**Multi-rotor crop-spraying drone, 16 L**

**Who and why**
- Regional plant-protection services treat rice, maize and pest outbreaks where tractors cannot go.
- They buy by tender, in small lots, and repair in the field.
- Volume: 200 a year.

**Performance**
- Carries 16 L (16 kg) of spray.
- Empties a full tank on one battery, with at least 15% charge left.
- Peak lift at least 1.5 times full take-off weight at 44.4 V.
- Sprays at least 2 L/min through standard 110-015 flat-fan tips at 0.3 MPa, the outermost at least 1.7 m apart.

**Handling**
- Packs by hand, without tools, into 1.5 × 1.0 m of a pickup bed, 0.65 m high.
- At most 25 kg with battery and empty tank: two people lift it.
- Survives a 2 g landing on one skid with a full tank.
- A motor unit can be exchanged without soldering or cutting cables.

**Must fit**
- The services' battery: 12-cell lithium polymer, 44.4 V, 16 Ah, 25C, 163 × 224 × 90 mm, 4.7 kg, with a 150 A anti-spark plug. It is changed at every landing.

**Environment**
- 0 to 40 °C, rain, dust, pesticide mist, and rinsing with a hose.

**Cost**
- Build cost at most €4,500 without battery.
- All tooling together at most €60,000.

**Maker**
- A medium-sized farm-equipment firm with machining, sheet-metal and assembly shops. Regional suppliers offer castings, extrusions, composites, plastics and rubber moulding, printing, electronics and surface treatment.

**Design reasoning**

**What the craft must lift**

I allow 22.5 kg with battery; with 16 kg of spray it takes off at 38.5 kg, or 378 N. Each of four rotors holds 94 N in hover. I size the arms for 200 N per rotor.

A 2 g landing is 755 N. On one skid, each of its two legs takes 378 N.

**Layout**

| Choice | Taken | Alternative, and why it loses |
|---|---|---|
| Rotors | Four, 870 mm across, on a 1,580 mm diagonal | Six on the same circle, with the same 247 mm between discs, shrink to 543 mm. Disc area falls from 2.38 to 1.39 m², and ideal hover power rises 31%. |
| Arms | Folding halfway | Fixed arms leave a square about 1.2 m wide, even with the blades folded. |
| Tank | Low between the legs, battery on top | A tank above the frame raises 16 kg of moving liquid, so the craft tips more easily on landing. |
| Spray | Transverse folding boom | Nozzles under the motors need hoses across the arm folds. |
| Arm tubes | Aluminium | Carbon saves about 0.5 kg in all, but costs more. The mass limit doesn't need it. |

Four rotors give no cover for a failed motor. That buys flight time but stays open: the services must be asked whether they take it, and haven't answered yet. The flight controller is therefore to keep the craft inside a mapped fence, 40 m from people, its crew included. It is to hold height to 6 m and speed to 6 m/s, and cut the other motors half a second after a rotor fails. In that time three rotors at peak can push an empty craft at 3 × 190 / 22.5 = 25 m/s²; at the worst angle it then lands about 30 m away. This leaves out the push of the unbraked rotors as they run down, so the 40 m must be worked out again with it. The cut has yet to be tested. Field edges nearer to people than 40 m stay unsprayed.

**Lift and current**

At 3,000 rpm a rotor is estimated to give 93 N for 3.4 N m; at 4,300 rpm, 190 N for 7 N m. A 110 rpm/V outrunner gives 0.087 N m/A, so it needs 40 A in its windings in hover and 80 A at peak. It drives the propeller directly. The controller is rated at 80 A, with 120 A peak.

At 44.4 V the top speed is about 4,000 rpm. Thrust is then 190 × (4,000/4,300)² = 164 N, or 1.74 times take-off weight from all four.

Full hover draws about 118 A. As the tank empties, current falls with mass to the power 1.5 and averages 84 A. Spraying 16 L at 2.3 L/min takes 7 minutes, so it uses 9.8 of 16 Ah.

Two 6001 bearings carry the shaft. A circlip takes the thrust and a wave washer removes play. The bell draws air through the pod, over the controller and up through the stator.

**Blades that fold**

Each blade turns on a steel bush between hub and strap. At 4,300 rpm it pulls an estimated 4.5 kN. The nylon beside its metal eye has (44 − 16) × 15 − (38 − 16) × 4 = 332 mm², so it carries 14 MPa on average, and an estimated 45 at the eye's edge. Creep and fatigue there, in warm, wet nylon, must be worked out before a blade is spun.

**An arm that folds but doesn't rattle**

The arm is 40 × 1.5 mm tube. At the root clamp's outer face, 200 N × 638 mm = 128 N m gives 81 MPa. The worst hole is the pin screw's, inside that clamp: 80 MPa nominal, about 240 at its edge, against 275 MPa yield; fatigue is still to be worked out. A 30 × 1.5 tube would pass 400 MPa there.

The fold carries 200 N × 426 mm = 85 N m. A hook latch would hold it at one side; I use a threaded sleeve right round the joint, which draws both halves together. Three turns free it, then it slides clear. The pin squeezes disc springs, so an unlocked arm stays where it is put.

**Legs, skids and tank**

Legs and skids are 20 × 1.5 mm tube in 7075. From skid to upper rail the leg's splay gives a 104 mm lever: 378 N × 104 mm = 39 N m, or 104 MPa, and about 310 at a screw hole. That would yield 6061, but 7075 only yields at about 500. Screws through the tubes pin the tees' rings and the leg sockets, so these don't depend on friction alone.

The tank rests on two cross tubes and is held by four lugs. Its sump lies under the rotors' centre. The battery slides in from the rear between guides, over a lip, and is strapped down.

**Boom and liquid**

The outer spray tips stand 1.96 m apart. Each boom swings rearward on a friction hinge with solid stops. A strainer, diaphragm pump and flow meter feed four anti-drip nozzles.

**Processes at 200 a year**

The tooling limit rules out die-cast fittings and a blow-moulded tank. Moulds go only where the shape or quantity needs them.

| Pieces | Material | Process and what it asks |
|---|---|---|
| Clamps, tees, pods, hubs | 6061 | Milled; inside corners suit the cutters |
| Motor bases, bells, lock sleeves | 6061 | Turned, then milled |
| Fold halves | 7075 | Turned, then milled |
| Hub straps | 7075 | Milled |
| Blade eyes | 6061 | Turned, hard-anodised |
| Distribution board | FR4 | Etched and soldered, with heavy copper |
| Frame plates | 7075 | Cut flat, 2.5 mm |
| Battery plate, small brackets | 6061 | Cut flat |
| Braces | 5052 | Cut and bent |
| Arm, boom, rail and cross tubes | 6061 | Sawn; arm and boom tubes drilled; arm seats turned |
| Legs, skids | 7075 | Sawn and drilled |
| Shafts, spacers, bushes, hinge pins | 303 stainless | Turned |
| Tank | HDPE | Rotationally moulded; round corners, slotted mounts for shrinkage |
| Shell, canopy | ABS | Thermoformed; 3° draft on the side walls |
| Blades | PA6-GF30 | Injection moulded round the eye; 1,600 a year pay for two moulds |
| Filler cap | PP | Turned and milled; no mould |
| Battery guides | PA12 | Printed |
| Arm seals, bungs | EPDM | Moulded |
| Gaskets, skid sleeves | Foam | Cut |

Motors' stators and magnet rings, controllers, pump, nozzles, radar, main fuse, connectors and fasteners are bought.

**Cables through the fold**

Two power leads and a signal lead run inside each arm in a loose helix, with slack for the fold. Split rubber bungs seal round them. The 21 × 10.5 mm power plug passes the fold's 26 mm bore, so a motor unit comes away with its leads. The arm must first be drawn from its root clamps, because the inner bung can't pass the clamp's 33 mm opening.

**Assembly and service**

1. Build both gear sides, and join them round the fitted tank.
2. Add the lower plate with its electronics, then the shell.
3. Push in the arms, plug them in, clamp and pin them.
4. Fit the upper plate, then the booms, then the canopy.
5. Fit balanced propellers and the battery.

**Check against the brief**

| Target | Verdict |
|---|---|
| 16 L | To be tested by filling |
| Full tank per battery, 15% left | To be tested; 39% left by the sum, before transit |
| Lift 1.5 × weight | To be tested; 1.74 estimated |
| 2 L/min | To be tested; 2.3 expected |
| Outer tips 1.7 m apart | Met: 1.96 m |
| Folded 1.5 × 1.0 × 0.65 m, no tools | Met: about 1.24 × 0.82 × 0.58 m |
| 25 kg | To be weighed; 22.5 kg estimated |
| 2 g on one skid | Legs hold by the sum; whole gear to be drop-tested |
| Motor exchange | Met: plugs throughout |
| 12-cell battery | Size met: 168 mm between guides and 227 mm between stops, with about 19 mm free above, under the radar's and flow meter's plugs. The plug's 150 A covers hover's 118 A; the services must say if theirs bears 320 A at full thrust |
| Weather and chemicals | To be tested, with motor heat at 40 °C and battery charge at 0 °C |
| €4,500 build, €60,000 tooling | Not costed; parts and moulds must be priced before release. The tooling limit sets the milled fittings and the tank's process |

Weak spots:
- Blade flutter is the main risk. In warm, wet nylon one estimate puts it just above 1.2 times top speed, and a harsher one at top speed, which misses that margin. A first blade must be spun on a stand before flight. Before that, the blade must be made stiffer in twist, by its material or its section, until the harsher estimate also clears 1.2 times top speed; this may cost money or flight time.
- The tank has no baffles, so slosh needs flight testing; if the controller can't steady it, the mould must get baffles.
- Unlocked arms hold only to about 25° of tilt. A buckled strap, 25 mm wide and 3 m long, which the model still lacks, must therefore go round all four folded pods before the craft is lifted, and hold the arms against their stops, so that none swings onto a hand. The arms can't spread until it is off, and it stays in the pickup during flight.
- A blown main fuse drops the craft, but the brief doesn't promise a battery whose protection board opens on a short. The fuse behind the battery socket is therefore rated 350 A: it carries the 4 × 80 = 320 A of full thrust, and blows only on a short, which draws about 3 kA through an estimated 17 mΩ.

The model that follows doesn't have the stiffer blade yet, which holds up its release.

design.py (build123d, millimetres) builds the pieces and their assembly, and ends with product, the parts list, where each made piece names the folder of its shop programs. Its other words: bodies: what moves as one, the first standing still; joins: how the copies of a body hold; joints: a tree, each at 0 in the pose drawn; stops: copies that meet at the end of a range; cables: drawn only; order: each copy with the way it comes from, and how far; show: about six seconds of the product at work; carries: the load of its use; yearly: how many are made in a year; spec: the ratings, loads, sizes and flows of such a product; drives: what moves each axis; tools: tool points with their payload; balances: it walks, flies, swims or balances. Part 1 of 4:

FILE: design.py
"""Folding four-rotor crop sprayer, 16 litres. The nose points to -y."""
import math
from collections import defaultdict
from functools import cache

from build123d import *


# Fasteners and fits. Every screw that has no lock nut is set with medium threadlocker.
CLEAR = {3: 3.4, 4: 4.5, 5: 5.5, 6: 6.6}  # ISO 273 medium
PITCH = {3: 0.5, 4: 0.7, 5: 0.8, 6: 1}
SLIT = 1.2  # saw cut of every clamp
TIGHT = 0.04  # interference of a press fit
LEAD = 0.5  # lead-in chamfer of bores and spigots
EDGE = 0.3  # the cut edges of the skids and the lower plate, which are too large to tumble, are broken by this much
R4, R6, R8, R10 = 2.1, 3.1, 4.1, 5.5  # inside corners for cutters of 4, 6, 8 and 10
INSERTS, INSERT_ROOM = {4: 8, 5: 10}, 2  # lengths of the brass inserts, and the room below them; their knurl stands 0.5 over the pocket of d + 1
SMALL_DISC, LARGE_DISC = (12.5, 6.2, 0.7, 1), (25, 12.2, 0.7, 1.6)  # disc springs DIN 2093 A and C: outside, inside, thick, free height
DISC_PAIR = 1.5  # two small ones nested, 1.7 free, press with 1,200 N at this height

# Arms: x runs outward from the middle of the body, along the tube
ARMS = {"front left": 225, "front right": 315, "rear right": 45, "rear left": 135}
ARM_Z, DIHEDRAL = 465, 2
ARM_D, ARM_WALL, ARM_FIT = 40, 1.5, 0.1
ARM_ROOT, FOLD_R, ROTOR_R = 81, 364, 790
ARM_SEAT, ARM_DRAIN = 39.8, 225  # the tubes are turned to size where closed bores take them; the drain hole
BUNG_D, BUNG_L, BUNG_R = 38, 12, 8  # a bung in two halves seals each end of an arm and grips its three leads
ROOT_BUNG, POWER_LEAD, SIGNAL_D = 126, 4.5, 2.5  # the inner bung lies deep, so that the leads have room to bow when their plug is drawn; 12 AWG

# Centre frame
PLATE_Z, PLATE_T, PLATE_GAP = 444, 2.5, 50  # top of the lower plate
UPPER_Z = PLATE_Z + PLATE_GAP
CLAMP_R, CLAMP_T, CLAMP_WAY = {"Inner": 85, "Outer": 147}, {"Inner": 14, "Outer": 10}, 33  # the way through the inner one's shoulder
CLAMP_HALF, CLAMP_SCREW, CLAMP_PINCH, CLAMP_EAR = 31, 26, 35, 7
POSTS = [(x, y) for x in (-36, 36) for y in (-132, 132)]
FLANGE_SCREWS = [(x, y) for x in (-146, 146) for y in (-55, 55)]
ACCESS, KEY_HOLE = (150, 130), 7  # opening in the upper plate, and its holes over the pinch and pin screws
WEEP_HOLES, WEEP_D = [(x, y) for x in (-120, 120) for y in (-42, 42)], 3
PANEL_SOCKETS, LEAD_D = {"radar": (72, -14), "flow meter": (-72, -14), "pump": (58, 124)}, 4  # in the lower plate
PANEL_THREAD, PANEL_FACE, PANEL_TAIL, PLUG_BEND, PLUG_ARM = 16, 10, 9, 27.5, 29  # M12 A, IEC 61076-2-101, with an angled plug
LEG_TIES_Z = (290, 335)
MAINS_AT, MAINS_BODY, MAINS_SCREW = (0, 112), (26, 14), 19  # battery socket
FUSE_AT, FUSE, FUSE_SCREW, FUSE_LEAD = (6, 147), (76, 20, 42), 30, (14, 36)  # main fuse; its leads enter in front, so far to each side and so high
AERIAL_AT, AERIAL_STUD, AERIAL_L, AERIAL_LEAN = (133, 0), 6.35, 84, 33  # SMA bulkhead
BOARD_HALF, BOARD_DIAGONAL, BOARD_T, BOARD_POST, DECK_POST = 52, 58, 1.6, 8, 15
BOARD_Z, BOARD_HOLES = PLATE_Z + BOARD_POST, [(x, y) for x in (-44, 44) for y in (-12, 12)]
XT90, XT30, SMALL_PLUG_X = (21, 27, 10.5), (10.4, 14, 5.4), 12  # sockets: wide, long, high
BOARD_FEED, FEED_HOLE = (9.5, 40), 4.6  # the battery's leads are soldered in at +-x
XT90_PINS, XT30_PINS = (24.6, 5.45, 3.8), (14.1, 2.5, 1.9)  # behind the mouth, to each side, hole
DECK = (98, 76)
CONTROLLER, POWER_MODULE, RECEIVER, TAPE = (54, 72, 16), (54, 34, 14), (34, 52, 14), 1.5
POWER_AT, RECEIVER_AT, GNSS_AT = (0, -98), (-102, 0), (0, -102)
SIGNAL_PLUG, LAMP_PLUG, PHASE_PLUG = (7, 4, 5, 6), (7, 4, 5, 5), (22, 7, 7, 5)  # keyed plugs: wide, thick, deep in the socket, proud of it
PLUG_NECK, PLUG_SEAL, PLUG_HOOD = (1.2, 5), (1, 2.5, 0.2), 1  # a sealed socket's neck: wall, high; its plug's seal: thick, high, squeeze; the hood's wall

# Shells
BODY_X, BODY_Y, BODY_DIAGONAL = 155.5, 174, 168  # lower shell at its rim: side, nose and arm faces
SHELL_T, SHELL_DRAFT, SHELL_RIM, SHELL_CORNER, SHELL_FLANGE, SHELL_EDGE = 2, 3, 505, 16, 12, 2.5
CANOPY_HEM, CANOPY_BAND, CANOPY_PLAY = 500, 514, 0.5
CANOPY_VALLEY = [(108, -120, 540), (122, 0, 546), (126, 110, 535)]  # between shoulder and hump: at the front, at the crease that crosses both, at the rear
CANOPY_SHOULDER, CANOPY_FLANK = 27, 48  # their slopes
CANOPY_PROFILE = [(-190, 546), (-40, 576), (85, 576), (190, 528)]  # y, z
CANOPY_LEAN = {"side": 26, "arm": 24, "nose": 32}
CANOPY_BLEND, CANOPY_BROW, CANOPY_TAIL = 5, 500, 25
RIDGE = (68, 85, 50, 80, 579.5)  # raised ribs on the back: x from, to; y from, to; top
BLOCK_Y, BLOCK_Z, BLOCK_X, BLOCK_W, BLOCK_TOP = 30, 509.5, 142, 10, 513.5  # canopy blocks
SHEET, SEALING_WASHER = 2, 1
SEAL_HOLE, SEAL_BEAD, SEAL_BACK, SEAL_LIP, SEAL_SQUEEZE = 46, 48, -4, (2, 4), 0.6  # the lip at the boot's end: thick, long
SEAL_FLANGE, SEAL_BOOT = (54, 13, 5), (46, 11, 45)  # rounded squares: across, corner, and how far they stand from the shell
CAMERA_Z, CAMERA_D, CAMERA_SCREW, CAMERA_EAR, CAMERA_PLATE = 464, 24, (42, 479), (20, 2), 3
FOAM_T, FOAM_GAP = 1.5, 1  # the camera's gasket, free and squeezed

# Fold joint: x runs outward from the hinge pin
PIN_Y, PIN_D, PIN_L, KNUCKLE = 20.5, 6, 23, 7
PIN_THREAD, PIN_PITCH, PIN_KEY, PIN_NECK, PIN_LOCK = 8, 1, (4, 3.5), (6.6, 4), 120  # its hexagon socket; the neck that its set screw bears in, and that screw's heading
FOLD_D, FOLD_BORE, FOLD_MOUTH, SOCKET_D = 55, 26, 30, 46  # the cable way flares to its mouths
NOTCH_Y, NOTCH_L, EAR_ROOT, EAR_GAP, TONGUE_T = 10, 15, 8, 13.8, 9
SHIM_D, SHIM_T = 12, 0.5
TONGUE_Z = (SHIM_T - EAR_GAP / 2, SHIM_T - EAR_GAP / 2 + TONGUE_T)  # it lies on the lower shim
# Two pairs of disc springs, 3.4 free and 2.8 solid, drop into the 3.8 above the tongue. The pin, screwed up through the tongue, takes up the play and then squeezes them by 0.4 of a turn.
STACK_Z = EAR_GAP / 2 - SHIM_T - DISC_PAIR  # where the pairs meet
THREAD_D, THREAD_PITCH, THREAD = 58, 4, (-27.5, -15.5)  # a square thread
THREAD_H, THREAD_GROOVE, THREAD_PLAY = 1.25, 2.15, 0.15
FORK_END, FORK_FLOOR, FORK_WINDOW, FORK_SCREW = -62, -20, (-49, -34), -45
TONGUE_END, TONGUE_FLOOR, TONGUE_WINDOW, TONGUE_SCREW, FLANGE_X = 90, 22, (40, 63), 76.5, 20.5
ORING_X, ORING_GROOVE, ORING_ROOT = 16, 2.65, 52  # for an O-ring 51 x 2
WINDOW_Y, SOCKET_SLOT = (2.5, 16), (3, 12)
SLEEVE_D, SLEEVE_NECK, SLEEVE_STEP, SLEEVE_END, SLEEVE_PLAY = 64, 59, 8.5, 25.5, 0.3
FLUTES, FLUTE_D, FLUTE_R, FLUTE_END = 12, 10, 35.6, -22.5
LOCK_TRAVEL, FOLD_RANGE = 48, 130
SLACK_R, SLACK_TURNS = 12.5, (0.5, 1.75, 2.25)  # root, inner and outer tube: the leads lie in a loose helix with 60 mm to spare; the fold takes 50
COLLAR = dict(bore=SOCKET_D, outside=50, width=10, reach=31, ears=10, screw=3)

# Pod and motor: the origin lies where the rotor's axis meets the tube's
POD_NOSE, POD_ROUND, POD_SIDE, POD_BACK, POD_CORNER, POD_RIB = 54, 55, 44, -56, (14, 6), 7  # a round nose with a flat for the lamp; the back corners' bevel
POD_TOP, POD_BOTTOM, POD_WALL, POD_DECK = 20, -24, 3, 4
POD_SCREWS = [(x, s * y) for x, y in ((33, 39.5), (-39, 37)) for s in (-1, 1)]  # the front ones stand in the ribs
POD_VENTS, POD_VENT = [(x, z) for x in (-20, 11) for z in (-15, -5, 5)], (27, 4.4)
POD_DRAIN = 4  # slots in the cover, hard against each wall of the room: x, y, long, heading
POD_DRAINS = [(POD_BACK + POD_WALL + POD_DRAIN / 2, 0, 30, 90), (POD_NOSE - POD_WALL - POD_DRAIN / 2, 0, 20, 90), *((-12, s * (POD_SIDE - POD_WALL - POD_DRAIN / 2), 36, 0) for s in (-1, 1))]
SADDLE_END, SADDLE_D, SADDLE_HALF, SADDLE_EAR, SADDLE_GAP = -88, 47, 32.5, 7, 0.5
SADDLE_SCREWS = [(x, y) for x in (-81, -65) for y in (-28, 28)]
POD_PIN_X, POD_CABLE, LAMP, LAMP_Z = -73, 30, (34, 6.4), -4
ESC, ESC_TRAY, ESC_SCREWS = (70, 54, 22), 9, [(x, y) for x in (-30, 30) for y in (-22, 22)]
ESC_GLAND, ESC_SIGNAL, ESC_PHASES, ESC_LAMP = (14, 31.5, 6), 11, (40, 0), (30, 21)  # where its cables enter, and its sockets
MOTOR_SCREWS, PILOT_D, PILOT_Z, PHASE_R, PHASE_D = [(x, y) for x in (-20, 20) for y in (-20, 20)], 34, 18.5, 35, 16
BASE_D, BASE_TOP, BASE_NOTCHES, BASE_WINDOW = 106, 27, 36, 22
TOWER_D, TOWER_TOP, STATOR_SEAT = 36, 50, 42
KEY_D, KEY_R, KEY_ANGLE = 6, 19.5, 22.5  # a flute in the tower takes the stator's tab
BEARING_BORE, BEARING_D, BEARING_W, BEARING_RACE, BEARING_Z = 12, 28, 8, (17.1, 18), (22, 42)  # 6001
STATOR_D, STATOR_Z, STATOR_SLOTS, MAGNETS, AIR_GAP = 94, (30, 46), 36, 42, 0.4
RING_D, RING_Z, RING_TIGHT = 102, (28.5, 51), 0.09
BELL_D, BELL_Z, BELL_ROOM, BELL_CEILING, BELL_EDGE, BELL_CROWN, BELL_BOSS, BELL_BLEND = 105, 44, 99, 57, 58.5, 61, 42, 2
BELL_VENTS, VENT_Z, VENT_H, VENT_CUTTER, VENT_R = 10, RING_Z[1] - 0.5, 5, 40, 66.5
WAVE, CIRCLIP_T, CIRCLIP_GROOVE, CIRCLIP_SLOT = (27.6, 23, 0.3, 1.4), 1, 11.5, 1.1  # the wave washer: outside, inside, thick, fitted height (3.4 free)
SHAFT_Z, SHAFT_COLLAR, SHAFT_THREAD, SPACER_BORE = (18.5, 66), 16, 10, 12.2

# Propeller
HUB_Z, HUB_T, HUB_PIVOT, HUB_EAR, HUB_BLOCK, HUB_HEAD = 63, 9, 37, 13, (29, 18), (9.5, 7)
HUB_SCREWS = [(16 * math.cos(math.radians(a)), 16 * math.sin(math.radians(a))) for a in (60, 120, 240, 300)]
NUT_SLOT = (14, 8.2, 5)  # under each ear, it keeps the lock nut from turning
# Balance, to ISO 21940 G6.3, 11 g mm. Each bell, with its shaft and magnet ring, is trimmed with putty. Blades are weighed on a moment scale and paired within 20 g mm.
# The built propeller is trimmed on a mandrel by changing its four trim screws for shorter or longer ones, M5 x 4 to 8, which shifts it by up to 25 g mm.
TRIM_SCREWS, TRIM_L = [(x, y) for x in (-23, 23) for y in (-7.5, 7.5)], 6
PUTTY = (6, 1.4, 12)  # a usual dab in the corner under the bell's crown: wide, thick, degrees
ROOT_T, ROOT_R, EYE_D = 15, 22, 16
EYE_FLANGE, EYE_EDGE, EYE_BLEND = (38, 4), 0.6, 1  # the eye's flange lies in the middle of the root, bevelled at its rim and blended into its boss
WASHER_T, STRAP_T, STRAP_EYE, STRAP_MIDDLE = 1, 5, 13, 11
BUSH_D, BUSH_SEAT, BUSH_PLAY, BLADE_SPRING = 12, 2, 0.1, 1.3  # the disc spring presses on the blade's eye with 400 N at this height
BLADE_Z = HUB_Z + HUB_T + WASHER_T + ROOT_T / 2
STRAP_Z = BLADE_Z + ROOT_T / 2 + BLADE_SPRING
HUB_TOP = STRAP_Z - 0.1  # the strap bears on the bushes only
# Each rotor gives 93 N for 3.4 N m at 3,000 rpm, and 190 N for 7 N m at 4,300, where a blade pulls 4.5 kN: 14 MPa across its eye, 45 at the edge of it, and half of that in hover.
# The sections are deep and carry their mass well forward: warm and wet, the tip twists less than 1 degree, and one estimate puts flutter just above 1.2 times the top speed, a harsher one at it.
# From the pivot: station, leading edge, trailing edge, pitch in degrees, thickness, thickness at the edges, camber
BLADE = [(14, ROOT_R, -ROOT_R, 0, ROOT_T, ROOT_T, 0), (24, 21.5, -22.5, 2, 13.4, 9.4, 0), (38, 20.5, -27, 9, 9.6, 4.6, 0.4), (54, 19.5, -38, 15, 6.7, 2.2, 0.9), (70, 19, -48, 19, 6.3, 1.2, 1.1),
         (88, 19, -54, 20, 6.3, 1, 1.2), (112, 19, -54, 18.5, 6.3, 0.9, 1.2), (145, 18, -51, 16, 6.3, 0.9, 1.1), (190, 16.5, -47, 13, 6.3, 0.9, 1), (240, 14.5, -42.5, 10.5, 6, 0.9, 0.9),
         (290, 12, -38, 9, 4.9, 0.9, 0.8), (338, 9.5, -33.5, 7.5, 3.4, 0.9, 0.7), (380, 7, -29, 6, 2, 0.9, 0.6), (398, 3, -7, 6, 1.4, 0.9, 0.2)]
AEROFOIL = [(0, 0, 0), (0.03, 0.6, 0.16), (0.09, 0.92, 0.42), (0.2, 1, 0.75), (0.38, 0.91, 1), (0.58, 0.44, 0.92), (0.8, 0.09, 0.55), (1, 0, 0)]  # shares of chord, thickness and camber
BLADE_CONE, CONE_END, BLADE_BULGE = 1, 70, 0.1  # the shank rises, so that the pull balances the lift at the eye; the edges are rounded by this share of their thickness
GATE_FLAT = 0.2  # the gate is trimmed on a flat at the heel
CORES, CORE_PITCH, CORE_W, CORE_SKIN = 6, 6.7, 2, 4.2  # flutes core out the shank from below, and run with the load
CORE_START, CORE_END, CORE_RAMP = 21.5, 76, 12  # they begin on a circle round the eye and end on a ramp of so many degrees
ROTORS = {"front left": (-43, 1), "front right": (33, -1), "rear right": (-40, 1), "rear left": (60, -1)}  # heading; 1 turns anticlockwise

# Landing gear: the tubes are all of one diameter
TUBE_D, TUBE_WALL, LEG_WALL, TUBE_FIT = 20, 1, 1.5, 0.1
SKID_X, SKID_L, FOAM_D, FOAM_BORE, FOAM_L = 287, 524, 34, 18, 164
SKID_Z = FOAM_D / 2
LEG_Y, SPLAY = 75, 24
LOW_RAIL_Z, CROSS_Z, TOP_RAIL_Z, CLIP_Z = 126, 157, 250, 358
TEE_D, TEE_SOCKET, TEE_EAR, TEE_SCREW, TEE_PINS = 25, 18, (12, 39, 9), 15.5, (-7, 7)
TEE_ROUND = 26  # the ring is a little rounder than the tee is wide, which leaves flats for its screws
FOOT_X, FOOT_HALF, FOOT_SCREWS = (-15, 19), 20, [(x, y) for x in (-9, 5) for y in (-16, 16)]
FOOT_FLOOR, FOOT_FACE, FOOT_END, FOOT_D, FOOT_PINCH = 8, 12, 34, 26, (17, 29)
FOOT_BOLT, FOOT_FLATS, FOOT_LEDGE = 20, 24, 10  # a bolt passes through socket and leg; the outer ear is stepped under the arm clamp's screw
CLIP = dict(bore=TUBE_D, outside=TEE_D, width=12, reach=20, ears=10, screw=3)
LUG = dict(bore=TUBE_D, outside=TEE_D, width=14, reach=17, ears=10, screw=3)
LUG_REACH, LUG_FOOT, LUG_END, LUG_SLOT = 25, (-5, 1), 33, 4  # its foot is slotted for the tank's shrinkage
BRACE_W, BRACE_X, BRACE_TAB, BRACE_HOLE, LUG_Y = 10, 71, 17, 11, 33

# Tank
TANK_WALL, TANK_EDGE, TANK_ROUND = 2.8, 16, 6
GUTTER = (108, 26, 4)  # stiffens the floor and drains it to the sump: half its length, radius, depth
TANK_FLOOR, TANK_DECK, TANK_BELT, TANK_HALF = CROSS_Z + TUBE_D / 2, 315, 204, 183
TANK_SECTION = [(128, TANK_FLOOR), (TANK_HALF, 182), (TANK_HALF, 215), (138, TANK_DECK)]  # x, z
TANK_PLAN = [(70, -215), (TANK_HALF, -108), (TANK_HALF, 150), (85, 248)]  # the rear half
TANK_PROFILE = [(-215, TANK_FLOOR), (-215, 245), (-137, TANK_DECK), (188, TANK_DECK), (248, 255), (248, TANK_FLOOR)]  # y, z
WELL_HALF, WELL_FRONT, WELL_Z, NICHE_X, NICHE_W = 106, -132, 291, 144, 26
FILLER_Y, TURRET_D, TURRET_TOP, TURRET_BLEND, CHIN = -200, 104, 304, 12, [(-215, 208), (-252, 265)]
NECK_D, NECK_TOP, FILLER_D, GASKET_T, GASKET_SQUEEZE = 84, 324, 74, 3, 1  # closed-cell foam, squeezed by 90 N
NECK_PITCH, RIB_Z, RIB_H, RIB_W, RIB_TURNS = 6, 310, 2, (3.2, 2.2), 2  # the moulded thread: its start, height, foot and crest
CAP_D, CAP_H, CAP_WALL, CAP_BEVEL, CAP_GRIPS, CAP_PLAY, CAP_GROOVE, CAP_RELIEF = 104, 22, 3, 4, 10, 0.5, 4, 7
VENT_HOLES, VENT_HOLE, VENT_CIRCLE = 4, 1.6, 8  # under the vent valve's umbrella
SUMP_D, SUMP_FLAT, SUMP_Z, SUMP_HOLE, OUTLET_Z = 120, 52, 144, 32, 128
OUTLET_THREAD, OUTLET_PITCH, OUTLET_DEPTH = 26.44, 1.814, 16  # G3/4
NOSE_INSERTS = [(x, 187) for x in (-42, -14, 14, 42)]  # the inner two carry the radar
BATTERY, BATTERY_Y, TRAY, TRAY_LIFT = (163, 224, 90), -8, (204, 236), 3
TRAY_SCREWS, TRAY_HOLE, TRAY_WASHER = [(x, BATTERY_Y + y) for x in (-94, 94) for y in (-100, 100)], 7, 1.6  # wide holes, for the tank's shrinkage
GUIDE_X, GUIDE_WALL, GUIDE_H, GUIDE_FOOT, GUIDE_PEGS, PEG_D = 84, 2.5, 14, 3, (-70, 54), 4  # the battery's guides
RAMP_X, RAMP_L, RAMP_FLARE, LIP_H, END_PLAY = 64, 50, 15, 5, 2
STRAPS_Y, STRAP_W, WEB_T, PAD_X = (-38, 50), 25, 1.5, 72
MOUNT_SLOT, MOUNT_WASHER = 6, 0.8  # the feet of pump and meter and the radar's bracket are slotted to this length, for the tank's shrinkage
PUMP_Y, PUMP_SCREWS = 160, [(x, y) for x in (-31, 31) for y in (-28, 28)]
METER_AT, METER_SCREW, METER_PORT, METER_INLET = (-84, -118), 23, (9, -28), (34, -10)
RADAR, RADAR_Z, RADAR_PLATE, RADAR_SCREWS = (84, 32, 46), 137, (52, 129, 193), [(x, z) for x in (-20, 20) for z in (141, 155)]
RADAR_WAIST, RADAR_RIM, RADAR_GLAND = (76, -3, 9), (9, 2), (9, 7, -4)  # wide, from, to; its cover: deep, step; across, long, height
RADAR_SAG = 8  # of the bracket's round lower edge

# Boom: x runs outward from the side rail
BOOM_Y, BOOM_RISE, BOOM_LIFT, BOOM_PIVOT = 29, 8, 17, 36
BRACKET_W, BRACKET_PINCH, BOOM_GAP, BOOM_CHEEK, BOOM_KNUCKLE, CHEEK_ROOT = 24, -17.5, 12, 5, 10, 16
BOOM_WASHER, BOOM_HOLE = (18, 6.4, 1.6), 6.1  # a nylon washer on each side of the tongue: with the disc springs they hold 4 N m
BOOM_TONGUE = BOOM_GAP - 2 * BOOM_WASHER[2]
BOOM_SOCKET, BOOM_SOCKET_D, BOOM_FLOOR, BOOM_PINCH, BOOM_PIN = 46, 24, 17, (41, 16.5), 24  # from the pivot
COUPLING_X, COUPLING_D, COUPLING_L, COUPLING_FLANGE, COUPLING_EAR, COUPLING_PIN = 410, 26, 38, 4, 17.5, 19
COUPLING_PINCH, COUPLING_SLIT = 34, 8  # from the joint's face
BOOM_TIP, NOZZLES_X, TIES_X = 822, (162, 702), (320, 535)
HOSE_D, SUCTION_D = 8, 12
NOZZLE_PIPE, NOZZLE_PORT, NOZZLE_CAP, NOZZLE_TIP, FITTING_L = -28, 24, -78, -105, 36
PORT_SHOULDER, PORT_SEAL, PORT_SQUEEZE = 15, (14, 9.9, 2), 0.4  # G1/8 seals on its face; the ring as squeezed

BOTTOM = (Align.CENTER, Align.CENTER, Align.MIN)
TOP = (Align.CENTER, Align.CENTER, Align.MAX)
sin, cos, tan = (lambda a, f=f: f(math.radians(a)) for f in (math.sin, math.cos, math.tan))


def mirrored(half):
    """A closed outline from its half on the +x side."""
    return [*half, *((-x, y) for x, y in reversed(half))]


def outline(points, inset=0.0, corner=0.0, plane=Plane.XY):
    """A polygon on a plane, with its sides moved in and its corners rounded."""
    if sum(a[0] * b[1] - b[0] * a[1] for a, b in zip(points, [*points[1:], points[0]])) < 0:
        points = points[::-1]
    with BuildSketch(plane) as sketch:
        Polygon(*points, align=None)
        if inset:
            offset(amount=-inset, kind=Kind.INTERSECTION)
        if corner:
            fillet(sketch.vertices(), corner)
    return sketch.sketch


def turned(profile):
    """The solid of revolution about z of a profile of (radius, z) points."""
    with BuildPart() as part:
        revolve(outline(profile, plane=Plane.XZ), Axis.Z)
    return part.part


def drill(at, along, d, depth):
    """Cuts a flat-ended hole from a point into the part that is being built."""
    with Locations(Plane(origin=at, z_dir=along)):
        Cylinder(d / 2, depth, align=BOTTOM, mode=Mode.SUBTRACT)


def tapped(at, along, d, depth):
    """A blind thread, and the tap drill's hole below it."""
    drill(at, along, d, depth)
    drill(at, along, d - PITCH[d], depth + 3 * PITCH[d])


def bore(at, along, d, depth, over=1):
    """A bore with a lead-in at its mouth, which reaches over a slanted face."""
    r = d / 2
    add(Plane(origin=at, z_dir=along).location * turned([(0, -over), (r + LEAD + over, -over), (r, LEAD), (r, depth), (0, depth)]), mode=Mode.SUBTRACT)


def pinch(at, along, d, ears):
    """A pinch screw's hole: clear as far as the slit, tapped beyond it."""
    drill(at, along, CLEAR[d], ears / 2)
    drill(at, along, d, ears)


def block(x, y, z, mode=Mode.ADD):
    """Adds or cuts a box between limits."""
    with Locations((sum(x) / 2, sum(y) / 2, sum(z) / 2)):
        Box(abs(x[1] - x[0]), abs(y[1] - y[0]), abs(z[1] - z[0]), mode=mode)


def near(sketch, *points):
    """The sketch's vertices that lie nearest to these points."""
    return [sketch.vertices().sort_by_distance((*p, 0))[0] for p in points]


def corners(solid, hollow, angle):
    """The edges where two faces meet in an inside or an outside corner of at least this angle."""
    def is_corner(edge):
        at = edge @ 0.5
        normals = [face.normal_at(at) for face, edges in faces if edge in edges]
        return len(normals) == 2 and normals[0].dot(normals[1]) < cos(angle) and solid.is_inside(at + (normals[0] - normals[1]).normalized() * 0.2) == hollow
    faces = [(face, set(face.edges())) for face in solid.faces()]
    return solid.edges().filter_by(is_corner)


# ---------------------------------------------------------------- shells

def octagon(side, nose, arm):
    """The body's plan from the distances of its side, nose and arm faces."""
    reach = arm * math.sqrt(2)
    return mirrored([(reach - nose, -nose), (side, side - reach), (side, reach - side), (reach - nose, nose)])


def body_plan(z, inset=0.0):
    """The lower shell's outside at a height."""
    inset += (SHELL_RIM - z) * tan(SHELL_DRAFT)
    return outline(octagon(BODY_X - inset, BODY_Y - inset, BODY_DIAGONAL - inset), corner=max(SHELL_CORNER - inset, 8), plane=Plane.XY.offset(z))


def wall_at(distance, z):
    return distance - (SHELL_RIM - z) * tan(SHELL_DRAFT)


def tub(inset, top):
    with BuildPart() as part:
        loft([body_plan(PLATE_Z + inset, inset), body_plan(top, inset)], ruled=True)
        fillet(part.faces().sort_by(Axis.Z)[0].edges(), SHELL_EDGE - inset)
    return part.part


def arm_frame(heading):
    return Rot(0, 0, heading) * Pos(0, 0, ARM_Z) * Rot(0, -DIHEDRAL, 0)


def seal_place(heading):
    """On the shell's outside where the arm passes, z square to the wall."""
    z = ARM_Z + BODY_DIAGONAL * tan(DIHEDRAL)
    return Rot(0, 0, heading) * Pos(wall_at(BODY_DIAGONAL, z), 0, z) * Rot(0, 90 + SHELL_DRAFT, 0)


def nose_place(x, z):
    """On the outside of the nose, z pointing out and y up."""
    return Pos(x, -wall_at(BODY_Y, z), z) * Rot(90 + SHELL_DRAFT, 0, 0)


@cache
def make_lower_shell():
    with BuildPart() as part:
        add(tub(0, SHELL_RIM))
        add(tub(SHELL_T, SHELL_RIM + 1), mode=Mode.SUBTRACT)
        extrude(body_plan(PLATE_Z, SHELL_FLANGE), amount=SHELL_T + 1, both=True, mode=Mode.SUBTRACT)
        with Locations(*[seal_place(a) for a in ARMS.values()]):
            Cylinder(SEAL_HOLE / 2, 8, mode=Mode.SUBTRACT)
        with Locations(nose_place(0, CAMERA_Z)):
            Cylinder(CAMERA_D / 2 + 0.25, 8, mode=Mode.SUBTRACT)
        with Locations(*[nose_place(s * CAMERA_SCREW[0], CAMERA_SCREW[1]) for s in (-1, 1)], *[Pos(x, y, PLATE_Z) for x, y in FLANGE_SCREWS]):
            Cylinder(CLEAR[3] / 2, 8, mode=Mode.SUBTRACT)
    return part.part


def canopy_side(z):
    """The inside of the canopy's side wall: it laps over the lower shell's rim."""
    return BODY_X + CANOPY_PLAY - (z - SHELL_RIM) * tan(SHELL_DRAFT)


def dome(grow, hem):
    """The canopy's inside, grown by the sheet's thickness for its outside."""
    top = RIDGE[4] + 5
    def plan(z):
        skirt = canopy_side(min(z, CANOPY_BAND)) - BODY_X
        up = max(z - CANOPY_BAND, 0)
        side, nose, arm = (d + skirt + grow / cos(CANOPY_LEAN[k] if up else 0) - up * tan(CANOPY_LEAN[k]) for d, k in ((BODY_X, "side"), (BODY_Y, "nose"), (BODY_DIAGONAL, "arm")))
        return outline(octagon(side, nose, arm), corner=SHELL_CORNER + grow + skirt - up / 12, plane=Plane.XY.offset(z))
    front, crease, rear = map(Vector, CANOPY_VALLEY)
    with BuildSketch(Plane.XZ) as notch:
        x, z, reach = crease.X, crease.Z, 80
        add(outline([(x, z), (x + reach, z - reach * tan(CANOPY_SHOULDER)), (x + reach, z + reach), (x - reach / tan(CANOPY_FLANK), z + reach)], grow - SHELL_T))
        fillet(near(notch, (x, z)), 2 * CANOPY_BLEND - grow)
    with BuildPart() as valley:
        for end in (front, rear):
            extrude(notch.sketch, amount=200, dir=(end - crease).normalized())
    with BuildSketch(Plane.YZ) as profile:
        add(outline([(CANOPY_PROFILE[0][0], 450), *CANOPY_PROFILE, (CANOPY_PROFILE[-1][0], 450)], SHELL_T - grow))
        fillet(near(profile, CANOPY_PROFILE[1]), CANOPY_BROW + grow)
        fillet(near(profile, CANOPY_PROFILE[2]), CANOPY_TAIL + grow)
    with BuildPart() as rib:
        x0, x1, y0, y1, z = RIDGE
        def level(down):
            out, front = down + 0.4 * grow, 3 * down + 0.16 * grow
            return outline([(x0 - out, y0 - front), (x1 + out, y0 - front), (x1 + out, y1 + out), (x0 - out, y1 + out)], plane=Plane.XY.offset(z - SHELL_T + grow - down))
        loft([level(6), level(0)], ruled=True)
        fillet(rib.edges().filter_by(lambda e: e.center().Z > z - SHELL_T + grow - 5), 2 + grow)
    with BuildPart() as part:
        loft([plan(hem), plan(CANOPY_BAND), plan(CANOPY_BAND + 1), plan(top)], ruled=True)
        extrude(profile.sketch, amount=200, both=True, mode=Mode.INTERSECT)
        add(valley.part, mode=Mode.SUBTRACT)
        mirror(valley.part, Plane.YZ, mode=Mode.SUBTRACT)
        fillet(corners(part.part, False, 16).filter_by(lambda e: e.center().Z > CANOPY_BAND + 2), CANOPY_BLEND + grow)
        add(rib.part)
        mirror(rib.part, Plane.YZ)
    return part.part


def block_place(side, y):
    """On the inside of the canopy's side wall, z pointing out."""
    return Rot(0, 0, 0 if side > 0 else 180) * Pos(canopy_side(BLOCK_Z), side * y, BLOCK_Z) * Rot(0, 90 - SHELL_DRAFT, 0)


@cache
def make_canopy():
    with BuildPart() as part:
        add(dome(SHELL_T, CANOPY_HEM))
        add(dome(0, CANOPY_HEM - 1), mode=Mode.SUBTRACT)
        with Locations(*[block_place(s, y) for s in (-1, 1) for y in (-BLOCK_Y, BLOCK_Y)]):
            Cylinder(CLEAR[3] / 2, 8, mode=Mode.SUBTRACT)
    return part.part


# ---------------------------------------------------------------- tank

def leg_x(z):
    return SKID_X - (z - SKID_Z) * tan(SPLAY)


NOSE_Y = TANK_PLAN[0][1]
LUG_X, LUG_SEAT = leg_x(TOP_RAIL_Z) - LUG_REACH, TOP_RAIL_Z + LUG_FOOT[0]
# Thread, mouth and outward direction of each insert
TANK_INSERTS = ([(5, (s * LUG_X, y, LUG_SEAT), (0, 0, 1)) for s in (-1, 1) for y in (-LUG_Y, LUG_Y)]
                + [(4, (x, y, WELL_Z), (0, 0, 1)) for x, y in TRAY_SCREWS]
                + [(4, (x, PUMP_Y + y, TANK_FLOOR), (0, 0, -1)) for x, y in PUMP_SCREWS]
                + [(4, (METER_AT[0] + s * METER_SCREW, METER_AT[1], TANK_FLOOR), (0, 0, -1)) for s in (-1, 1)]
                + [(4, (x, NOSE_Y, z), (0, -1, 0)) for x, z in NOSE_INSERTS])


def rounded_box(x, y, z, grow, corner):
    with BuildPart() as part:
        block(*((a - grow, b + grow) for a, b in (sorted(x), sorted(y), sorted(z))))
        fillet(part.edges(), corner + grow)
    return part.part


def coil(section, pitch, z, turns):
    """Right-handed turns about z of a section of (radius, height) points; the first passes +x at the height z."""
    with BuildPart() as turn:
        sweep(outline(section, plane=Plane.XZ), Edge.make_helix(pitch, pitch, section[0][0]), is_frenet=True)
    return [Pos(0, 0, z + (k - 1 / 8) * pitch) * Rot(0, 0, -45) * turn.part for k in range(turns)]


def square(r0, r1, width):
    return [(r0, -width / 2), (r1, -width / 2), (r1, width / 2), (r0, width / 2)]


@cache
def tank_hull():
    """The body, with the filler's turret blended into its nose."""
    with BuildPart() as turret:
        with BuildSketch(Plane.XY.offset(CHIN[0][1] - 20)):
            with Locations((0, FILLER_Y + 50)):
                SlotCenterToCenter(100, TURRET_D, rotation=90)
        extrude(amount=TURRET_TOP - CHIN[0][1] + 20)
        (y0, z0), (y1, z1) = CHIN
        split(bisect_by=Plane((0, y0, z0), (1, 0, 0), (0, z1 - z0, y0 - y1)), keep=Keep.TOP)
        fillet(corners(turret.part, False, 3).filter_by(lambda e: e.center().Z > z0), TANK_ROUND)
    with BuildPart() as part:
        extrude(outline(mirrored(TANK_SECTION), TANK_EDGE, plane=Plane.XZ), amount=300, both=True)
        extrude(outline(mirrored(TANK_PLAN), TANK_EDGE), amount=400, mode=Mode.INTERSECT)
        extrude(outline(TANK_PROFILE, TANK_EDGE, plane=Plane.YZ), amount=300, both=True, mode=Mode.INTERSECT)
        offset(amount=TANK_EDGE, kind=Kind.ARC)
        add(turret.part)
        fillet(corners(part.part, True, 10), TURRET_BLEND)
    return part.part


def tank_body(inset):
    """The tank's outside, or with an inset its room."""
    with BuildPart() as part:
        add(tank_hull())
        if inset:
            offset(amount=-inset, kind=Kind.ARC)
        add(rounded_box((-WELL_HALF, WELL_HALF), (WELL_FRONT, 320), (WELL_Z, 360), inset, 4), mode=Mode.SUBTRACT)
        for s in (-1, 1):
            for y in (-LUG_Y, LUG_Y):
                add(rounded_box((s * NICHE_X, s * 220), (y - NICHE_W / 2, y + NICHE_W / 2), (LUG_SEAT, 360), inset, 3), mode=Mode.SUBTRACT)
        fillet(corners(part.part, False, 3), TANK_ROUND - inset)
        half, r, deep = GUTTER
        with BuildSketch(Plane.XY.offset(TANK_FLOOR + r - deep)) as gutter:
            SlotCenterToCenter(2 * half, 2 * (r - inset))
            split(bisect_by=Plane.XZ)
        revolve(gutter.sketch, Axis((0, 0, TANK_FLOOR + r - deep), (1, 0, 0)))
        with Locations((0, FILLER_Y, TURRET_TOP - 10)):
            Cylinder(NECK_D / 2 - inset, NECK_TOP - inset - TURRET_TOP + 10, align=BOTTOM)
        slope = (TANK_FLOOR - SUMP_Z) / (SUMP_D - SUMP_FLAT) * 2
        r, z = SUMP_FLAT / 2 - inset * math.tan(math.atan(slope) / 2), SUMP_Z + inset
        add(turned([(0, z), (r, z), (r + 30 / slope, z + 30), (0, z + 30)]))
        if inset:  # the wall keeps its thickness round the inside corners
            fillet(corners(part.part, True, 45), inset - 0.2)
        else:
            r, (foot, crest) = NECK_D / 2, (w / 2 for w in RIB_W)
            for turn in coil([(r - 1, -foot - 0.25), (r + RIB_H, -crest), (r + RIB_H, crest), (r - 1, foot + 0.25)], NECK_PITCH, RIB_Z, RIB_TURNS):
                add(Pos(0, FILLER_Y) * turn)
        over = 0.9 * inset  # the powder lies thinner on the pins
        for size, length in INSERTS.items():
            r = (size + 1) / 2 + over
            with BuildPart(mode=Mode.PRIVATE) as pocket:
                Cylinder(r, 2 * (length + INSERT_ROOM + over))
                if inset:
                    fillet(pocket.edges().filter_by(GeomType.CIRCLE), over)
                    with Locations((0, 0, -inset - 1)):
                        Cone(r, r + 1.5, 1.5, align=BOTTOM)
            with Locations(*[Plane(origin=at, z_dir=out).location for d, at, out in TANK_INSERTS if d == size]):
                add(pocket.part, mode=Mode.SUBTRACT)
    return part.part


@cache
def make_tank():
    with BuildPart() as part:
        add(tank_body(0))
        add(tank_body(TANK_WALL), mode=Mode.SUBTRACT)
        drill((0, FILLER_Y, NECK_TOP), (0, 0, -1), FILLER_D, 2 * TANK_WALL)
        drill((0, 0, SUMP_Z), (0, 0, 1), SUMP_HOLE, TANK_WALL)
    return part.part


# ---------------------------------------------------------------- propeller

def chord_plane(row, hand):
    """The plane of a blade's section: x runs along the chord to the leading edge, y up."""
    station, _, _, pitch, *_ = row
    return Plane((station, 0, (min(station, CONE_END) - BLADE[0][0]) * tan(BLADE_CONE)), (0, hand * cos(pitch), sin(pitch)), (hand, 0, 0))


def aerofoil(row, hand):
    """A cambered section with rounded edges; at the root these are as thick as the section."""
    _, lead, trail, _, thick, edge, camber = row
    nose, tail = lead - BLADE_BULGE * edge, trail + BLADE_BULGE * edge
    at, knots = chord_plane(row, hand).from_local_coords, [math.sqrt(t) for t, *_ in AEROFOIL]
    upper, lower = ([at((nose + t * (tail - nose), m * camber + way * (edge + h * (thick - edge)) / 2)) for t, h, m in AEROFOIL] for way in (1, -1))
    return Face(Wire([Edge.make_spline(upper, parameters=knots), Edge.make_three_point_arc(upper[-1], at((trail, 0)), lower[-1]),
                      Edge.make_spline(lower, parameters=knots), Edge.make_three_point_arc(lower[0], at((lead, 0)), upper[0])]))


@cache
def solid_blade(hand):
    r, z = ROOT_R - BLADE_BULGE * ROOT_T, ROOT_T / 2
    with BuildSketch(Plane.YZ) as half:
        with BuildLine():
            Polyline((r, -z), (0, -z), (0, z), (r, z))
            ThreePointArc((r, z), (ROOT_R, 0), (r, -z))
        make_face()
    with BuildPart() as part:
        revolve(half.sketch, Axis.Z, 180)
        extrude(half.sketch + mirror(half.sketch, Plane.XZ, mode=Mode.PRIVATE), amount=BLADE[0][0], dir=(1, 0, 0))
        loft([aerofoil(row, hand) for row in BLADE[:-1]])
        loft([aerofoil(row, hand) for row in BLADE[-2:]], ruled=True)
        block((-ROOT_R - 1, GATE_FLAT - ROOT_R), (-ROOT_R, ROOT_R), (-ROOT_T, ROOT_T), Mode.SUBTRACT)
    return part.part


def blade_cores(hand):
    """The flutes in the shank's underside, which leave a skin and ribs of even thickness."""
    with BuildPart() as cores:
        with BuildSketch(Plane.XY.offset(-ROOT_T)):
            for y in (CORE_PITCH * (k - (CORES - 1) / 2) for k in range(CORES)):
                start = math.sqrt(CORE_START ** 2 - y ** 2)
                with Locations(((start + CORE_END) / 2, y)):
                    SlotCenterToCenter(CORE_END - start, CORE_W)
        extrude(amount=2 * ROOT_T, taper=1)
        add(Pos(0, 0, -CORE_SKIN) * solid_blade(hand), mode=Mode.INTERSECT)
        chord = chord_plane(BLADE[3], hand)
        split(bisect_by=Plane(chord.origin, z_dir=chord.y_dir * cos(CORE_RAMP) + Vector(sin(CORE_RAMP), 0, 0)), keep=Keep.BOTTOM)
    return cores.part


def blade(hand):
    """Pivot on z, tip along +x; it is moulded round its eye."""
    with BuildPart() as part:
        add(solid_blade(hand))
        add(blade_cores(hand), mode=Mode.SUBTRACT)
        add(eye(0), mode=Mode.SUBTRACT)
    return part.part


def eye_profile(hole):
    r, z, (rim, half) = EYE_D / 2, ROOT_T / 2, (size / 2 for size in EYE_FLANGE)
    upper = [(rim, half - EYE_EDGE), (rim - EYE_EDGE, half), (r, half), (r, z), (hole / 2, z)]
    return [*((x, -h) for x, h in reversed(upper)), *upper]


def eye(hole):
    with BuildPart() as part:
        add(turned(eye_profile(hole)))
        fillet(corners(part.part, True, 60), EYE_BLEND)
    return part.part


@cache
def make_blade_eye():
    """It turns on the bush. The nylon closes round its flange, whose knurled rim shares the blade's pull with the boss."""
    return eye(BUSH_D + BUSH_PLAY)


@cache
def make_blade_ccw():
    return blade(1)


@cache
def make_blade_cw():
    return blade(-1)


@cache
def make_hub():
    top = HUB_TOP - HUB_Z
    with BuildPart() as part:
        with BuildSketch() as plan:
            SlotCenterToCenter(2 * HUB_PIVOT, 2 * HUB_EAR)
            Circle(BELL_BOSS / 2)
            fillet(near(plan, *[(x, y) for x in (-16, 16) for y in (-HUB_EAR, HUB_EAR)]), R8)
        extrude(amount=HUB_T)
        Box(*HUB_BLOCK, top, align=BOTTOM)  # stops the blades
        bore((0, 0, 0), (0, 0, 1), BEARING_BORE + 0.1, SHAFT_Z[1] - HUB_Z + 0.5)
        drill((0, 0, top), (0, 0, -1), CLEAR[5], top)
        drill((0, 0, top), (0, 0, -1), *HUB_HEAD)
        for x, y in HUB_SCREWS:
            drill((x, y, 0), (0, 0, 1), CLEAR[4], HUB_T)
        for x, y in TRIM_SCREWS:
            drill((x, y, 0), (0, 0, 1), 5, HUB_T)
        for s in (-1, 1):
            drill((s * HUB_PIVOT, 0, 0), (0, 0, 1), CLEAR[5], HUB_T)
            drill((s * HUB_PIVOT, 0, HUB_T), (0, 0, -1), BUSH_D, BUSH_SEAT)
        with BuildSketch():
            with Locations((-HUB_PIVOT, 0), (HUB_PIVOT, 0)):
                RectangleRounded(*NUT_SLOT[:2], R6)
        extrude(amount=NUT_SLOT[2], mode=Mode.SUBTRACT)
    return part.part


@cache
def make_hub_strap():
    with BuildPart() as part:
        with BuildSketch() as plan:
            Rectangle(2 * HUB_PIVOT, 15)
            Circle(STRAP_MIDDLE)
            with Locations((-HUB_PIVOT, 0), (HUB_PIVOT, 0)):
                Circle(STRAP_EYE)
            fillet(plan.vertices().filter_by(lambda v: abs(abs(v.Y) - 7.5) < 0.01), 8)
            Circle(HUB_HEAD[0] / 2, mode=Mode.SUBTRACT)
        extrude(amount=STRAP_T)
        for s in (-1, 1):
            drill((s * HUB_PIVOT, 0, 0), (0, 0, 1), CLEAR[5], STRAP_T)
            drill((s * HUB_PIVOT, 0, 0), (0, 0, 1), BUSH_D, BUSH_SEAT)
    return part.part


def ring(outside, inside, z0, z1):
    return turned([(inside / 2, z0), (outside / 2, z0), (outside / 2, z1), (inside / 2, z1)])


def bush_profile():
    """The bolt clamps it solid between its seats in hub and strap; the blade's friction comes from the disc spring alone."""
    r, hole, h = BUSH_D / 2 - 0.025, CLEAR[5] / 2, STRAP_Z - HUB_Z - HUB_T + 2 * BUSH_SEAT
    return [(hole, 0), (r - 0.2, 0), (r, 0.2), (r, h), (hole, h)]


@cache
def make_blade_bush():
    return turned(bush_profile())


# ---------------------------------------------------------------- motor and pod

KEY_AT = (KEY_R * cos(KEY_ANGLE), KEY_R * sin(KEY_ANGLE))


def base_profile():
    """The bearings' seats are H7: the lower ring is bonded in, and the upper one slides on the wave washer. The stator slips on the tower."""
    seat, web, z = BEARING_D / 2 + 0.015, WAVE[1] / 2, (BEARING_Z[0] + BEARING_W, BEARING_Z[1] - WAVE[3])
    pilot, tower = PILOT_D / 2 - 0.03, TOWER_D / 2 - 0.03
    return [(seat + LEAD, PILOT_Z), (pilot - LEAD, PILOT_Z), (pilot, PILOT_Z + LEAD), (pilot, POD_TOP), (BASE_D / 2, POD_TOP), (BASE_D / 2, BASE_TOP), (STATOR_SEAT / 2, BASE_TOP),
            (STATOR_SEAT / 2, STATOR_Z[0]), (tower, STATOR_Z[0]), (tower, TOWER_TOP - LEAD), (tower - LEAD, TOWER_TOP), (seat + LEAD, TOWER_TOP), (seat, TOWER_TOP - LEAD),
            (seat, z[1]), (web, z[1]), (web, z[0]), (seat, z[0]), (seat, PILOT_Z + LEAD)]


@cache
def make_motor_base():
    with BuildPart() as part:
        add(turned(base_profile()))
        with BuildSketch(Plane.XY.offset(POD_TOP)):
            with PolarLocations(PHASE_R, 4):
                Circle(BASE_WINDOW / 2)
            with PolarLocations(BASE_D / 2, BASE_NOTCHES):
                Circle(1.5)  # cooling notches
            with Locations(*MOTOR_SCREWS):
                Circle(4 / 2)
        extrude(amount=BASE_TOP - POD_TOP, mode=Mode.SUBTRACT)
        drill((*KEY_AT, STATOR_Z[0]), (0, 0, 1), KEY_D, TOWER_TOP - STATOR_Z[0])
    return part.part


def bell_profile():
    """The magnet ring is pressed into the warmed skirt with retaining compound, and is still tight 70 K above the room."""
    r, seat, hole = BELL_D / 2, (RING_D - RING_TIGHT) / 2, BEARING_BORE / 2
    return [(seat + 0.3, BELL_Z), (r, BELL_Z), (r, BELL_EDGE - 1), (r - 1, BELL_EDGE), (BELL_BOSS / 2, BELL_CROWN), (BELL_BOSS / 2, HUB_Z), (hole, HUB_Z), (hole, BELL_CEILING + LEAD),
            (hole + LEAD, BELL_CEILING), (BELL_ROOM / 2, BELL_CEILING), (BELL_ROOM / 2, RING_Z[1]), (seat, RING_Z[1]), (seat, BELL_Z + 0.3)]


@cache
def make_bell():
    with BuildPart() as part:
        add(turned(bell_profile()))
        fillet(part.edges().filter_by(GeomType.CIRCLE).filter_by(lambda e: abs(e.arc_center.Z - BELL_CROWN) < 0.01), BELL_BLEND)
        with Locations((0, 0, VENT_Z)):
            with PolarLocations(VENT_R, BELL_VENTS):
                Cylinder(VENT_CUTTER / 2, VENT_H, align=BOTTOM, mode=Mode.SUBTRACT)
        for x, y in HUB_SCREWS:
            drill((x, y, HUB_Z), (0, 0, -1), 4, HUB_Z - BELL_CEILING)
    return part.part

@cache
def make_balancing_putty():
    """Its size and place are what the balancing machine finds for each bell."""
    (wide, thick, arc), r = PUTTY, BELL_ROOM / 2
    with BuildPart() as part:
        revolve(outline([(r - wide, BELL_CEILING), (r - wide + thick, BELL_CEILING - thick), (r, BELL_CEILING - thick), (r, BELL_CEILING)], plane=Plane.XZ), Axis.Z, arc)
    return part.part


def shaft_profile():
    """The journal is k5 in the bearings, and the top is pressed into the bell."""
    r, seat, groove, collar, (z0, z1) = BEARING_BORE / 2 + 0.004, (BEARING_BORE + TIGHT) / 2, BEARING_Z[0] - CIRCLIP_T, BEARING_Z[1] + BEARING_W, SHAFT_Z
    return [(0, z0), (r - LEAD, z0), (r, z0 + LEAD), (r, groove), (CIRCLIP_GROOVE / 2, groove), (CIRCLIP_GROOVE / 2, groove + CIRCLIP_SLOT), (r, groove + CIRCLIP_SLOT), (r, collar),
            (SHAFT_COLLAR / 2, collar), (SHAFT_COLLAR / 2, BELL_CEILING), (seat, BELL_CEILING), (seat, z1 - LEAD), (seat - LEAD, z1), (0, z1)]


@cache
def make_rotor_shaft():
    with BuildPart() as part:
        add(turned(shaft_profile()))
        tapped((0, 0, SHAFT_Z[1]), (0, 0, -1), 5, SHAFT_THREAD)
    return part.part


@cache
def make_bearing_spacer():
    """Between the inner rings: it carries the force that presses the lower one on, and stops it."""
    return ring(SHAFT_COLLAR, SPACER_BORE, BEARING_Z[0] + BEARING_W, BEARING_Z[1])


@cache
def make_stator():
    (z0, z1), r = STATOR_Z, STATOR_D / 2
    with BuildPart() as part:
        with BuildSketch(Plane.XY.offset(z0)):
            Circle(r)
            Circle(r - 1.5, mode=Mode.SUBTRACT)
            with PolarLocations(r, STATOR_SLOTS, start_angle=180 / STATOR_SLOTS):
                Rectangle(5, 1.6, mode=Mode.SUBTRACT)  # slot openings
            with PolarLocations(r - 8, STATOR_SLOTS):
                Rectangle(14.5, 3)  # teeth
            Circle(r - 14)
            Circle(TOWER_D / 2, mode=Mode.SUBTRACT)
            with Locations(KEY_AT):
                Circle(KEY_D / 2 - 0.05)  # the tab
            with PolarLocations(25.5, 8):
                Circle(4.5, mode=Mode.SUBTRACT)
        extrude(amount=z1 - z0)
    return part.part


@cache
def make_winding():
    (z0, z1), r = STATOR_Z, STATOR_D / 2
    with BuildPart() as part:
        with Locations((0, 0, (z0 + z1) / 2)):
            with PolarLocations(r - 7.8, STATOR_SLOTS):
                Box(11.4, 5.5, z1 - z0 + 4)
                Box(11.4, 3, z1 - z0, mode=Mode.SUBTRACT)
        add(ring(STATOR_D - 24, STATOR_D - 30, z0 - 2, z0))  # the links between the coils
    return part.part


@cache
def make_magnet_ring():
    inner = STATOR_D / 2 + AIR_GAP
    with BuildPart() as part:
        add(ring(RING_D, 2 * inner + 4, *RING_Z))
        with Locations((0, 0, sum(STATOR_Z) / 2)):
            with PolarLocations(inner + 1.25, MAGNETS):
                Box(2.5, 5.8, STATOR_Z[1] - STATOR_Z[0] + 1)
    return part.part


def pod_plan(inset=0.0):
    """The pod's outline, or with an inset that of its room."""
    (dx, dy), ribs = POD_CORNER, POD_SCREWS[:2]
    half = [(POD_NOSE, POD_SIDE), (POD_BACK + dx, POD_SIDE), (POD_BACK, POD_SIDE - dy)]
    with BuildSketch() as plan:
        Circle(POD_ROUND - inset)
        Rectangle(-POD_BACK, 2 * POD_SIDE, align=(Align.MAX, Align.CENTER))
        add(outline([*half, *((x, -y) for x, y in reversed(half))], inset, 5 - inset), mode=Mode.INTERSECT)
        if not inset:
            with Locations(*ribs):
                Circle(POD_RIB)
            fillet(plan.vertices().filter_by(lambda v: any(abs(math.dist((v.X, v.Y), at) - POD_RIB) < 0.01 for at in ribs)), R8)
    return plan.sketch


def saddle(way):
    """Half of the tube's clamp, above (1) or below (-1) the tube."""
    with BuildSketch(Plane.YZ.offset(SADDLE_END)) as section:
        Circle(SADDLE_D / 2)
        Rectangle(2 * SADDLE_HALF, 2 * (SADDLE_EAR + SADDLE_GAP))
        with Locations((0, way * (SADDLE_GAP - 20))):
            Rectangle(80, 40, mode=Mode.SUBTRACT)
        fillet(near(section, (-22, way * SADDLE_EAR), (22, way * SADDLE_EAR)), R8)
        Circle((ARM_D + ARM_FIT) / 2, mode=Mode.SUBTRACT)
    return section.sketch


@cache
def make_pod():
    """The bell draws air in at the side vents, over the controller, and up through the deck and the stator."""
    nose, side, back = POD_NOSE, POD_SIDE, POD_BACK
    with BuildSketch() as room:
        add(pod_plan(POD_WALL))
        with Locations(*POD_SCREWS):
            Circle(4.5, mode=Mode.SUBTRACT)  # bosses for the cover
        offset(amount=-R10)
        offset(amount=R10)
    with BuildSketch() as windows:  # under three of the motor's four; the phase leads have the other
        with PolarLocations(PHASE_R, 3, start_angle=-90, angular_range=270):
            Circle(BASE_WINDOW / 2)
        add(room.sketch, mode=Mode.INTERSECT)
        fillet(windows.vertices().filter_by(lambda v: abs(abs(v.Y) - side + POD_WALL) < 0.01), R10)
    with BuildPart() as part:
        extrude(Pos(0, 0, POD_BOTTOM) * pod_plan(), amount=POD_TOP - POD_BOTTOM, dir=(0, 0, 1))
        extrude(Pos(0, 0, POD_BOTTOM) * room.sketch, amount=POD_TOP - POD_DECK - POD_BOTTOM, dir=(0, 0, 1), mode=Mode.SUBTRACT)
        extrude(windows.sketch, amount=POD_TOP, dir=(0, 0, 1), mode=Mode.SUBTRACT)
        extrude(saddle(-1), amount=back - SADDLE_END, dir=(1, 0, 0))
        for s in (-1, 1):
            with BuildSketch(Plane.XZ.offset(s * side)):
                with Locations(*POD_VENTS):
                    SlotOverall(*POD_VENT)
            extrude(amount=-s * 12, mode=Mode.SUBTRACT)
        with BuildSketch(Plane.YZ.offset(nose)):
            with Locations((0, LAMP_Z)):
                SlotOverall(*LAMP, rotation=90)
        extrude(amount=-POD_WALL, mode=Mode.SUBTRACT)
        drill((back, 0, 0), (1, 0, 0), POD_CABLE, POD_WALL)
        bore((0, 0, POD_TOP), (0, 0, -1), PILOT_D, POD_DECK)
        drill((-PHASE_R, 0, POD_TOP), (0, 0, -1), PHASE_D, POD_DECK)
        for x, y in MOTOR_SCREWS:
            drill((x, y, POD_TOP), (0, 0, -1), CLEAR[4], POD_DECK)
        for x, y in POD_SCREWS:
            tapped((x, y, POD_BOTTOM), (0, 0, 1), 3, 7.5)
        for x, y in SADDLE_SCREWS:
            drill((x, y, 0), (0, 0, -1), 3, 12)
    return part.part


@cache
def make_pod_cap():
    with BuildPart() as part:
        extrude(saddle(1), amount=POD_BACK - 0.5 - SADDLE_END, dir=(1, 0, 0))
        for x, y in SADDLE_SCREWS:
            drill((x, y, 0), (0, 0, 1), CLEAR[3], 12)
        drill((POD_PIN_X, 0, 0), (0, 0, 1), 3, SADDLE_D)
    return part.part


def holes(points, d):
    """Cuts round holes in the sketch that is being built."""
    with Locations(*points):
        Circle(d / 2, mode=Mode.SUBTRACT)


@cache
def make_pod_cover():
    with BuildPart() as part:
        with BuildSketch():
            add(pod_plan())
            holes([*POD_SCREWS, *ESC_SCREWS], CLEAR[3])
            for x, y, length, heading in POD_DRAINS:
                with Locations((x, y)):
                    SlotOverall(length, POD_DRAIN, rotation=heading, mode=Mode.SUBTRACT)
        extrude(amount=SHEET)
    return part.part


# ---------------------------------------------------------------- arms

ALONG_X, LOCK_WAY = Rot(0, 90, 0), Vector(cos(PIN_LOCK), sin(PIN_LOCK), 0)


def fold_half(way, profile, end, window, screw, knuckles):
    """Half of the fold, on the outer (1) or inner (-1) side of the pin. knuckles: the heights between which they stand."""
    reach = FOLD_D
    with BuildPart() as part:
        add(ALONG_X * turned(profile))
        with BuildSketch() as plan:
            with Locations((way * 50, 0)):
                Rectangle(100, 2 * reach)
            with Locations((0, PIN_Y)):
                Circle(KNUCKLE)
            fillet(near(plan, (0, PIN_Y - KNUCKLE)), R8)
        extrude(amount=reach, both=True, mode=Mode.INTERSECT)
        with BuildSketch(Plane.XZ.offset(-NOTCH_Y)) as notch:
            Rectangle(2 * (NOTCH_L if way > 0 else EAR_ROOT), 2 * reach)
            Rectangle(2 * NOTCH_L, EAR_GAP)
            for z0, z1 in knuckles:
                with Locations((0, (z0 + z1) / 2)):
                    Rectangle(2 * NOTCH_L, z1 - z0, mode=Mode.SUBTRACT)
            fillet(notch.vertices(), R4)
        extrude(amount=-reach, mode=Mode.SUBTRACT)
        with BuildSketch():
            with Locations(*[(sum(window) / 2, s * sum(WINDOW_Y) / 2) for s in (-1, 1)]):
                RectangleRounded(window[1] - window[0], WINDOW_Y[1] - WINDOW_Y[0], R8)
        extrude(amount=reach, both=True, mode=Mode.SUBTRACT)
        with BuildSketch():
            with Locations((end, 0)):
                SlotOverall(2 * SOCKET_SLOT[1], SOCKET_SLOT[0])  # two slots let the collar close the socket
        extrude(amount=reach, both=True, mode=Mode.SUBTRACT)
        drill((screw, -reach, 0), (0, 1, 0), 3, 2 * reach)
        if way > 0:
            drill((0, PIN_Y, -reach), (0, 0, 1), PIN_THREAD, 2 * reach)
            drill((0, PIN_Y, sum(TONGUE_Z) / 2), LOCK_WAY, 3, reach)  # a set screw locks the pin
        else:
            drill((0, PIN_Y, 0), (0, 0, 1), PIN_D + 0.1, reach)
            drill((0, PIN_Y, 0), (0, 0, -1), PIN_THREAD + 0.1, reach)
    return part.part


def cable_way(way, floor):
    """The bore from the knuckle's end to the tube's floor, flared at both mouths."""
    mouth, r = FOLD_MOUTH / 2, FOLD_BORE / 2
    return [(mouth, -way * KNUCKLE), (mouth, 0), (r, way * 2 * (mouth - r)), (r, floor - way * (mouth - r)), (mouth, floor)]


def fork_profile():
    seat, socket, body, crest, (x0, x1) = (ARM_SEAT + ARM_FIT) / 2, SOCKET_D / 2, FOLD_D / 2, THREAD_D / 2, THREAD
    return [(seat + LEAD, FORK_END), (socket - LEAD, FORK_END), (socket, FORK_END + LEAD), (socket, x0), (crest - 1, x0), (crest, x0 + 1), (crest, x1 - 1), (crest - 1, x1), (body, x1), (body, KNUCKLE),
            *cable_way(-1, FORK_FLOOR), (seat, FORK_FLOOR), (seat, FORK_END + LEAD)]


def fork_blank():
    return fold_half(-1, fork_profile(), FORK_END, FORK_WINDOW, FORK_SCREW, [(-PIN_L / 2, -EAR_GAP / 2), (EAR_GAP / 2, PIN_L / 2)])


# Where each thread's groove begins: the flanks touch when the sleeve draws the halves together
FORK_GROOVE = THREAD[0] - 1.5
SLEEVE_GROOVE = FORK_GROOVE + THREAD_GROOVE - 0.03


@cache
def make_fork_half():
    crest = THREAD_D / 2
    with BuildPart() as part:
        add(fork_blank())
        for turn in coil(square(crest - THREAD_H, crest + 1, THREAD_GROOVE), THREAD_PITCH, FORK_GROOVE, 4):
            add(ALONG_X * turn, mode=Mode.SUBTRACT)
    return part.part


def tongue_profile():
    seat, socket, body = (ARM_SEAT + ARM_FIT) / 2, SOCKET_D / 2, FOLD_D / 2
    return [(body, -KNUCKLE), (body, ORING_X), (ORING_ROOT / 2, ORING_X), (ORING_ROOT / 2, ORING_X + ORING_GROOVE), (body, ORING_X + ORING_GROOVE), (body, FLANGE_X - LEAD),
            (body - LEAD, FLANGE_X), (socket, FLANGE_X), (socket, TONGUE_END - LEAD), (socket - LEAD, TONGUE_END), (seat + LEAD, TONGUE_END), (seat, TONGUE_END - LEAD), (seat, TONGUE_FLOOR),
            *cable_way(1, TONGUE_FLOOR)[::-1]]


@cache
def make_tongue_half():
    return fold_half(1, tongue_profile(), TONGUE_END, TONGUE_WINDOW, TONGUE_SCREW, [TONGUE_Z])
